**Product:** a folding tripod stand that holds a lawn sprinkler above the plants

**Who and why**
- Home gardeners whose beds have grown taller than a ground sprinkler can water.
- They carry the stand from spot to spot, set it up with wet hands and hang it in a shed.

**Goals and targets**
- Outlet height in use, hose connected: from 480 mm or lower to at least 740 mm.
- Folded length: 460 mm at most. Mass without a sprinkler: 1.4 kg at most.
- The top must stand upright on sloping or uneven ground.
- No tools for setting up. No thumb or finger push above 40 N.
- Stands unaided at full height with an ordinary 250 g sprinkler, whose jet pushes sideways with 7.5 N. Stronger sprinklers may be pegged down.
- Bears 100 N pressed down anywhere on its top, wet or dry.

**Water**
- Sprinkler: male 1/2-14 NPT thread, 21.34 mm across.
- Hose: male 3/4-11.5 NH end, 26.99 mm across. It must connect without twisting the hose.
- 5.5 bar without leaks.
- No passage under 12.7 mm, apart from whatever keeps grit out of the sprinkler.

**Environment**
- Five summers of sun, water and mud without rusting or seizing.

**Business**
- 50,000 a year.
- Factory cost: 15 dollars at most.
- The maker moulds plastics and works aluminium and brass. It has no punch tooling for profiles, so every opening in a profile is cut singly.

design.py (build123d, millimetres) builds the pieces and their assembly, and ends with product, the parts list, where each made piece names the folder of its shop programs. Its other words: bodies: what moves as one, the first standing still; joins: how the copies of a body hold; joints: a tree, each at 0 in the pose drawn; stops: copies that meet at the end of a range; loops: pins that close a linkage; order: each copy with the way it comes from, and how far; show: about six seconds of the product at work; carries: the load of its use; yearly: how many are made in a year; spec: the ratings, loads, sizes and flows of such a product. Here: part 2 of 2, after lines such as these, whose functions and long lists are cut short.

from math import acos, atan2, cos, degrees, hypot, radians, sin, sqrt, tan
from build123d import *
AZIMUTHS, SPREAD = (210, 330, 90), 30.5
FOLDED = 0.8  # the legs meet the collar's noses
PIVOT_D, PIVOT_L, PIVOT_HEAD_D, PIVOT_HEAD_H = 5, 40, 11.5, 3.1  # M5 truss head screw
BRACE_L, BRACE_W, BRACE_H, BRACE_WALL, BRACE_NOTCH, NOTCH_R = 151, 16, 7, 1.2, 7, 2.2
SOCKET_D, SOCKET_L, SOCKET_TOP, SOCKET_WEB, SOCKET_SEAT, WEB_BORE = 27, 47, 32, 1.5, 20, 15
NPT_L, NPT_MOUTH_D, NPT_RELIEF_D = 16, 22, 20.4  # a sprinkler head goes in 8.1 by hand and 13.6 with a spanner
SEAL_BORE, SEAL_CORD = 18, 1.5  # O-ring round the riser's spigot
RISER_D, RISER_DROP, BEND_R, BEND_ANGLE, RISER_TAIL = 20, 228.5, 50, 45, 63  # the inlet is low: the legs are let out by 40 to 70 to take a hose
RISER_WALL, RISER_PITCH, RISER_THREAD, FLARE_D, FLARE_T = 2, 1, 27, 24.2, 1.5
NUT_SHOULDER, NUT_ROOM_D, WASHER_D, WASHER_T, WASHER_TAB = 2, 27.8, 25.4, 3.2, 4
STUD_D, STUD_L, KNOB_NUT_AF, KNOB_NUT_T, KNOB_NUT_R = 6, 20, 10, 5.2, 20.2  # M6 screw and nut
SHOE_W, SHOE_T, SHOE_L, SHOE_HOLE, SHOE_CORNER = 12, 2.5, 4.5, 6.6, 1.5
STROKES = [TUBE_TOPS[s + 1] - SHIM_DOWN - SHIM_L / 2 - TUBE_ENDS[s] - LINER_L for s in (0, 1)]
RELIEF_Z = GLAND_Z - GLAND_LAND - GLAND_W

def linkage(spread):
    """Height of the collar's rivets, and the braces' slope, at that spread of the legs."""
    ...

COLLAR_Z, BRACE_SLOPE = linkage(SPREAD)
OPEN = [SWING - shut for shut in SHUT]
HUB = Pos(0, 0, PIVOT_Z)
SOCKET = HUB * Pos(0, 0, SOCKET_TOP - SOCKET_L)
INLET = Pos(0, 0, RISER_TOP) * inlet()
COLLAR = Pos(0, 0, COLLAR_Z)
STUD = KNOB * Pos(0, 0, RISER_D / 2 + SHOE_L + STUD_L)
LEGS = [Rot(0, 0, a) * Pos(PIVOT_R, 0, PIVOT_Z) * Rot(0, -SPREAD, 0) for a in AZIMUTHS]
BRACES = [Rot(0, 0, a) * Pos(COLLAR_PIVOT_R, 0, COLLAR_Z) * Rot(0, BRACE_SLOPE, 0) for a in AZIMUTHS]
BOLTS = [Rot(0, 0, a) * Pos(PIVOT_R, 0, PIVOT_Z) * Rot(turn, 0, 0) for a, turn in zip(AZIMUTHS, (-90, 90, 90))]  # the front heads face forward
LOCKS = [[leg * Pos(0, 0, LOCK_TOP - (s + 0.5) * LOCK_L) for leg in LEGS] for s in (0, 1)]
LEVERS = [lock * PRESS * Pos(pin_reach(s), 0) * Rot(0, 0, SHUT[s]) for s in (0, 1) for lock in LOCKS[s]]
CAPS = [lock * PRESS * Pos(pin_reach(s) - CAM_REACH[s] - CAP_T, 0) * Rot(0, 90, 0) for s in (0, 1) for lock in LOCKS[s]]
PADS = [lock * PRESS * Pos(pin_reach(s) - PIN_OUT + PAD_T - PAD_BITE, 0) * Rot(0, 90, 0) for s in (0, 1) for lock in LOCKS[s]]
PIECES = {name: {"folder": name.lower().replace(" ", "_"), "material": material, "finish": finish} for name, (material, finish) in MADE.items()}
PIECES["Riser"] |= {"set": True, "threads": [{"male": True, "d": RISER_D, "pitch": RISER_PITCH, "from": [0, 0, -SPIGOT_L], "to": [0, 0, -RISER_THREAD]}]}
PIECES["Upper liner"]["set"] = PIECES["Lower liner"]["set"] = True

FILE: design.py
PIECES["Socket"]["threads"] = [{"male": False, "d": RISER_D, "pitch": RISER_PITCH, "from": [0, 0, 0], "to": [0, 0, RELIEF_Z]}]
STAINLESS = {"material": "stainless steel 304", "finish": "stainless steel"}
BLACKENED = STAINLESS | {"finish": "blackened steel"}  # black oxide on stainless steel

PIECES |= {
    "O-ring": {"bought": f"ORING {SEAL_BORE}x{SEAL_CORD}", "material": "rubber EPDM"},
    "Filter washer": {"bought": "garden hose filter washer 3/4 inch, EPDM with a stainless screen", "material": "rubber EPDM", "finish": "black rubber"},
    "Filter screen": {"bought": "garden hose filter washer 3/4 inch, EPDM with a stainless screen", **STAINLESS},
    "Grip ring": {"bought": "grip ring G20, stainless: a spring clip for a shaft without a groove", "material": "stainless spring steel 301", "finish": "stainless steel"},
    "Knob nut": {"bought": "ISO4032 M6", "material": "brass C360", "finish": "nickel"},
    "Knob screw": {"bought": "ISO4017 M6x20", **STAINLESS},
    "Lever pin": {"bought": "centre-grooved pin 3x28, ISO 8742, black stainless", **BLACKENED},
    "Pivot nut": {"bought": "ISO7040 M5", **STAINLESS},
    "Pivot washer": {"bought": "ISO7089 M5", **STAINLESS},
    "Pivot spacer": {"bought": "round spacer 8 x 5.3 x 25, stainless", **STAINLESS},
    "Pivot screw": {"bought": "truss head screw M5x40, cross recess, JIS B1111, black stainless", **BLACKENED,
                    "threads": [{"male": True, "d": PIVOT_D, "pitch": 0.8, "from": [0, 0, 0], "to": [0, 0, -PIVOT_L]}]},
    "Rivet": {"bought": "semi-tubular rivet 3x18, DIN 6791, stainless", **STAINLESS, "set": True},
}


def at(place, x=0, y=0, z=0):
    return list((place * Pos(x, y, z)).position)


def way(place, x=0, y=0, z=0):
    return [a - b for a, b in zip(at(place, x, y, z), at(place))]


def put(name, place=None, x=0, y=0, z=0):
    """A step of assembly: the piece comes from that point of the place's frame."""
    travel = hypot(x, y, z)
    return {"put": [name]} | ({"from": [v / travel for v in way(place, x, y, z)], "travel": travel} if travel else {})


FOLD, RISE, BRACE_FOLD = SPREAD - FOLDED, linkage(FOLDED)[0] - COLLAR_Z, linkage(FOLDED)[1] - BRACE_SLOPE
BODIES = {"frame": ["Hub-1", "Socket-1", "O-ring-1", "Riser-1", "Grip ring-1"], "collar": ["Collar-1", "Shoe-1", "Knob nut-1"], "knob": ["Knob-1", "Knob screw-1"],
          "hose nut": ["Hose nut-1", "Nut grip-1", "Filter washer-1", "Filter screen-1"]}
JOINS = [["Hub-1", "Socket-1", "overmould"], ["Nut grip-1", "Hose nut-1", "overmould"], ["Knob-1", "Knob screw-1", "overmould"],
         ["Grip ring-1", "Riser-1", "clamp"],
         ["Riser-1", "Socket-1", "glue"]]  # screwed home with thread locker, then back by under 1/3 turn until the bend lies between two legs
JOINTS = [
    {"name": "knob", "type": "screw", "on": "collar", "moves": "knob", "at": at(STUD), "axis": way(STUD, z=1), "pitch": 1,
     "range": [0, (KNOB_NUT_R - RISER_D / 2 - SHOE_L) * 360], "comes_out": True},
    {"name": "collar", "type": "slide", "on": "frame", "moves": "collar", "at": at(COLLAR), "axis": [0, 0, 1], "range": [0, RISE],
     "after": {"knob": 360}, "holds_by": ["Shoe-1", "Riser-1"], "lifted": True},
    {"name": "swivel", "type": "hinge", "on": "frame", "moves": "hose nut", "at": at(INLET), "axis": way(INLET, z=1)}]
STOPS = [{"joint": "collar", "at": 0, "between": ["Grip ring-1", "Collar-1"]}, {"joint": "collar", "at": RISE, "between": ["Upper tube-1", "Collar-1"]}]
LOOPS = []
ORDER = [  # nut grip, hub and knob are moulded over their inserts, not put on them
    put("Riser-1"),
    {"group": "nut", "steps": [put("Hose nut-1"), put("Nut grip-1", INLET, z=20)]}, put("@nut", INLET, z=20),
    put("Filter washer-1", INLET, z=20) | {"put": ["Filter washer-1", "Filter screen-1"]},
    put("Grip ring-1", COLLAR, z=230),
    {"group": "slider", "steps": [put("Collar-1"), put("Knob nut-1", COLLAR, z=20), {"put": ["Shoe-1"], "path": [[0, 3, 0], [0, 0, 20]]}]}, put("@slider", COLLAR, z=230),
    {"group": "head", "steps": [put("Socket-1"), put("Hub-1", HUB, z=60), put("O-ring-1", HUB, z=-35)]}, put("@head", HUB, z=40)]

for k, leg in enumerate(LEGS):
    n, brace_at = k + 1, BRACES[k]
    names, tube_of = [f"{s} leg {n}" for s in ("upper", "middle", "lower")], [f"{s} tube-{n}" for s in ("Upper", "Middle", "Lower")]
    BODIES |= {name: [tube] for name, tube in zip(names, tube_of)} | {f"brace {n}": [f"Brace-{n}", f"Rivet-{2 * n - 1}", f"Rivet-{2 * n}"]}
    BODIES[names[2]] += [f"Foot-{n}"]
    JOINS += [[f"Foot-{n}", tube_of[2], "snap"], *[[f"Rivet-{r}", f"Brace-{n}", "stake"] for r in (2 * n - 1, 2 * n)]]
    JOINTS += [{"name": f"spread {n}", "type": "hinge", "on": "frame", "moves": names[0], "at": at(leg), "axis": way(leg, y=1),
                "range": [0, FOLD], "after": {"knob": 360}, "lifted": True},
               {"name": f"brace {n}", "type": "hinge", "on": "collar", "moves": f"brace {n}", "at": at(brace_at), "axis": way(leg, y=1),
                "range": [0, BRACE_FOLD], "after": {"knob": 360}, "lifted": True}]
    LOOPS += [{"between": [f"brace {n}", names[0]], "at": at(brace_at, BRACE_L), "axis": way(leg, y=1)}]
    steps = [put(tube_of[0])]
    for s, (lock, inner) in enumerate((("Upper", "Middle"), ("Lower", "Lower"))):
        m, lever_at = n + 3 * s, LEVERS[k + 3 * s]
        body, liner, halves = f"{lock} lock body-{n}", f"{lock} liner-{n}", [f"{inner} shim-{h}" for h in (2 * n - 1, 2 * n)]
        BODIES[names[s]] += [body, liner, f"Pad-{m}", f"Pad cap-{m}"]
        BODIES[names[s + 1]] += halves
        BODIES[f"lever {m}"] = [f"Lever-{m}", f"Lever pin-{m}"]
        JOINS += [[body, tube_of[s], "press"], [liner, body, "stake"], [f"Lever pin-{m}", f"Lever-{m}", "press"]]
        JOINTS += [{"name": f"lever {m}", "type": "hinge", "on": names[s], "moves": f"lever {m}", "at": at(lever_at), "axis": way(leg, z=1),
                    "range": [0, OPEN[s]], "holds_by": [f"Lever-{m}", f"Pad cap-{m}"]},
                   {"name": f"extend {m}", "type": "slide", "on": names[s], "moves": names[s + 1], "at": at(LOCKS[s][k]), "axis": way(leg, z=-1),
                    "range": [0, STROKES[s]], "after": {f"lever {m}": OPEN[s]}, "holds_by": [f"Pad-{m}", tube_of[s + 1]], "lifted": True}]
        STOPS += [{"joint": f"lever {m}", "at": end, "between": [f"Lever-{m}", body]} for end in (0, OPEN[s])]
        STOPS += [{"joint": f"extend {m}", "at": 0, "between": [body, (f"Lower lock body-{n}", f"Foot-{n}")[s]]},
                  {"joint": f"extend {m}", "at": STROKES[s], "between": [halves[0], liner]}]
        # The inner tube lies still in a nest, whose sprung jaws keep the shims on it until the outer stage has slid over them
        outer = {"group": f"stage {m}", "steps": steps + [put(body, leg, z=-45), {"put": [liner], "path": [way(leg, x=6.2), way(leg, z=-45)]}]}
        steps = [put(tube_of[s + 1]), put(halves[0], leg, y=10), put(halves[1], leg, y=-10), outer, put(f"@stage {m}", leg, z=-400),
                 put(f"Pad-{m}", PADS[m - 1], z=20), put(f"Pad cap-{m}", CAPS[m - 1], z=20),
                 put(f"Lever-{m}", lever_at, x=25), put(f"Lever pin-{m}", leg, z=(35, -35)[s])]
    ORDER += [put(f"Brace-{n}", brace_at, x=20), put(f"Rivet-{2 * n - 1}", leg, y=-20),
              {"group": f"leg {n}", "steps": steps + [put(f"Foot-{n}", leg, z=-25), put(f"Pivot spacer-{n}", leg, y=30)]}, put(f"@leg {n}", leg, x=10, z=-35),
              put(f"Pivot screw-{n}", BOLTS[k], z=45), put(f"Pivot washer-{n}", BOLTS[k], z=-15), put(f"Pivot nut-{n}", BOLTS[k], z=-15),
              put(f"Rivet-{2 * n}", leg, y=-20)]
ORDER += [{"group": "hand knob", "steps": [put("Knob screw-1"), put("Knob-1", STUD, z=30)]}, put("@hand knob", STUD, z=20)]

SIX = [(m, (m - 1) // 3) for m in range(1, 7)]
product = {
    "name": "Sprinkler tripod stand", "yearly": 50000, "pieces": PIECES,
    "bodies": BODIES, "joins": JOINS, "joints": JOINTS, "stops": STOPS, "loops": LOOPS, "order": ORDER,
    "carries": [{"on": ["Hub-1"], "newtons": 100}],
    "show": [{"move": {"knob": 360}, "seconds": 0.6}, {"move": {"collar": RISE}, "seconds": 1.2}, {"move": {"collar": 0}, "seconds": 1.2},
             {"move": {"knob": 0} | {f"lever {m}": OPEN[s] for m, s in SIX}, "seconds": 0.7},
             {"move": {f"extend {m}": STROKES[s] for m, s in SIX}, "seconds": 1.6},
             {"move": {f"lever {m}": 0 for m, s in SIX} | {"swivel": 360}, "seconds": 0.8}],
    "spec": {"mates": [["Socket-1", "1/2 NPT"], ["Hose nut-1", "3/4-11.5 NH"]],
             "loads": [{"in": "Riser-1", "bar": 5.5},
                       {"on": "Socket-1", "newtons": 25, "way": [0, -1, 0]},
                       {"on": "Foot-1", "newtons": 100, "way": way(LEGS[0], z=1)}],  # what the locks of one leg hold
             "flows": [{"of": "water", "bar": 5.5, "in": at(INLET, z=WASHER_T), "out": at(SOCKET, z=SOCKET_L - NPT_L / 2), "bore": 12.7}]},
}
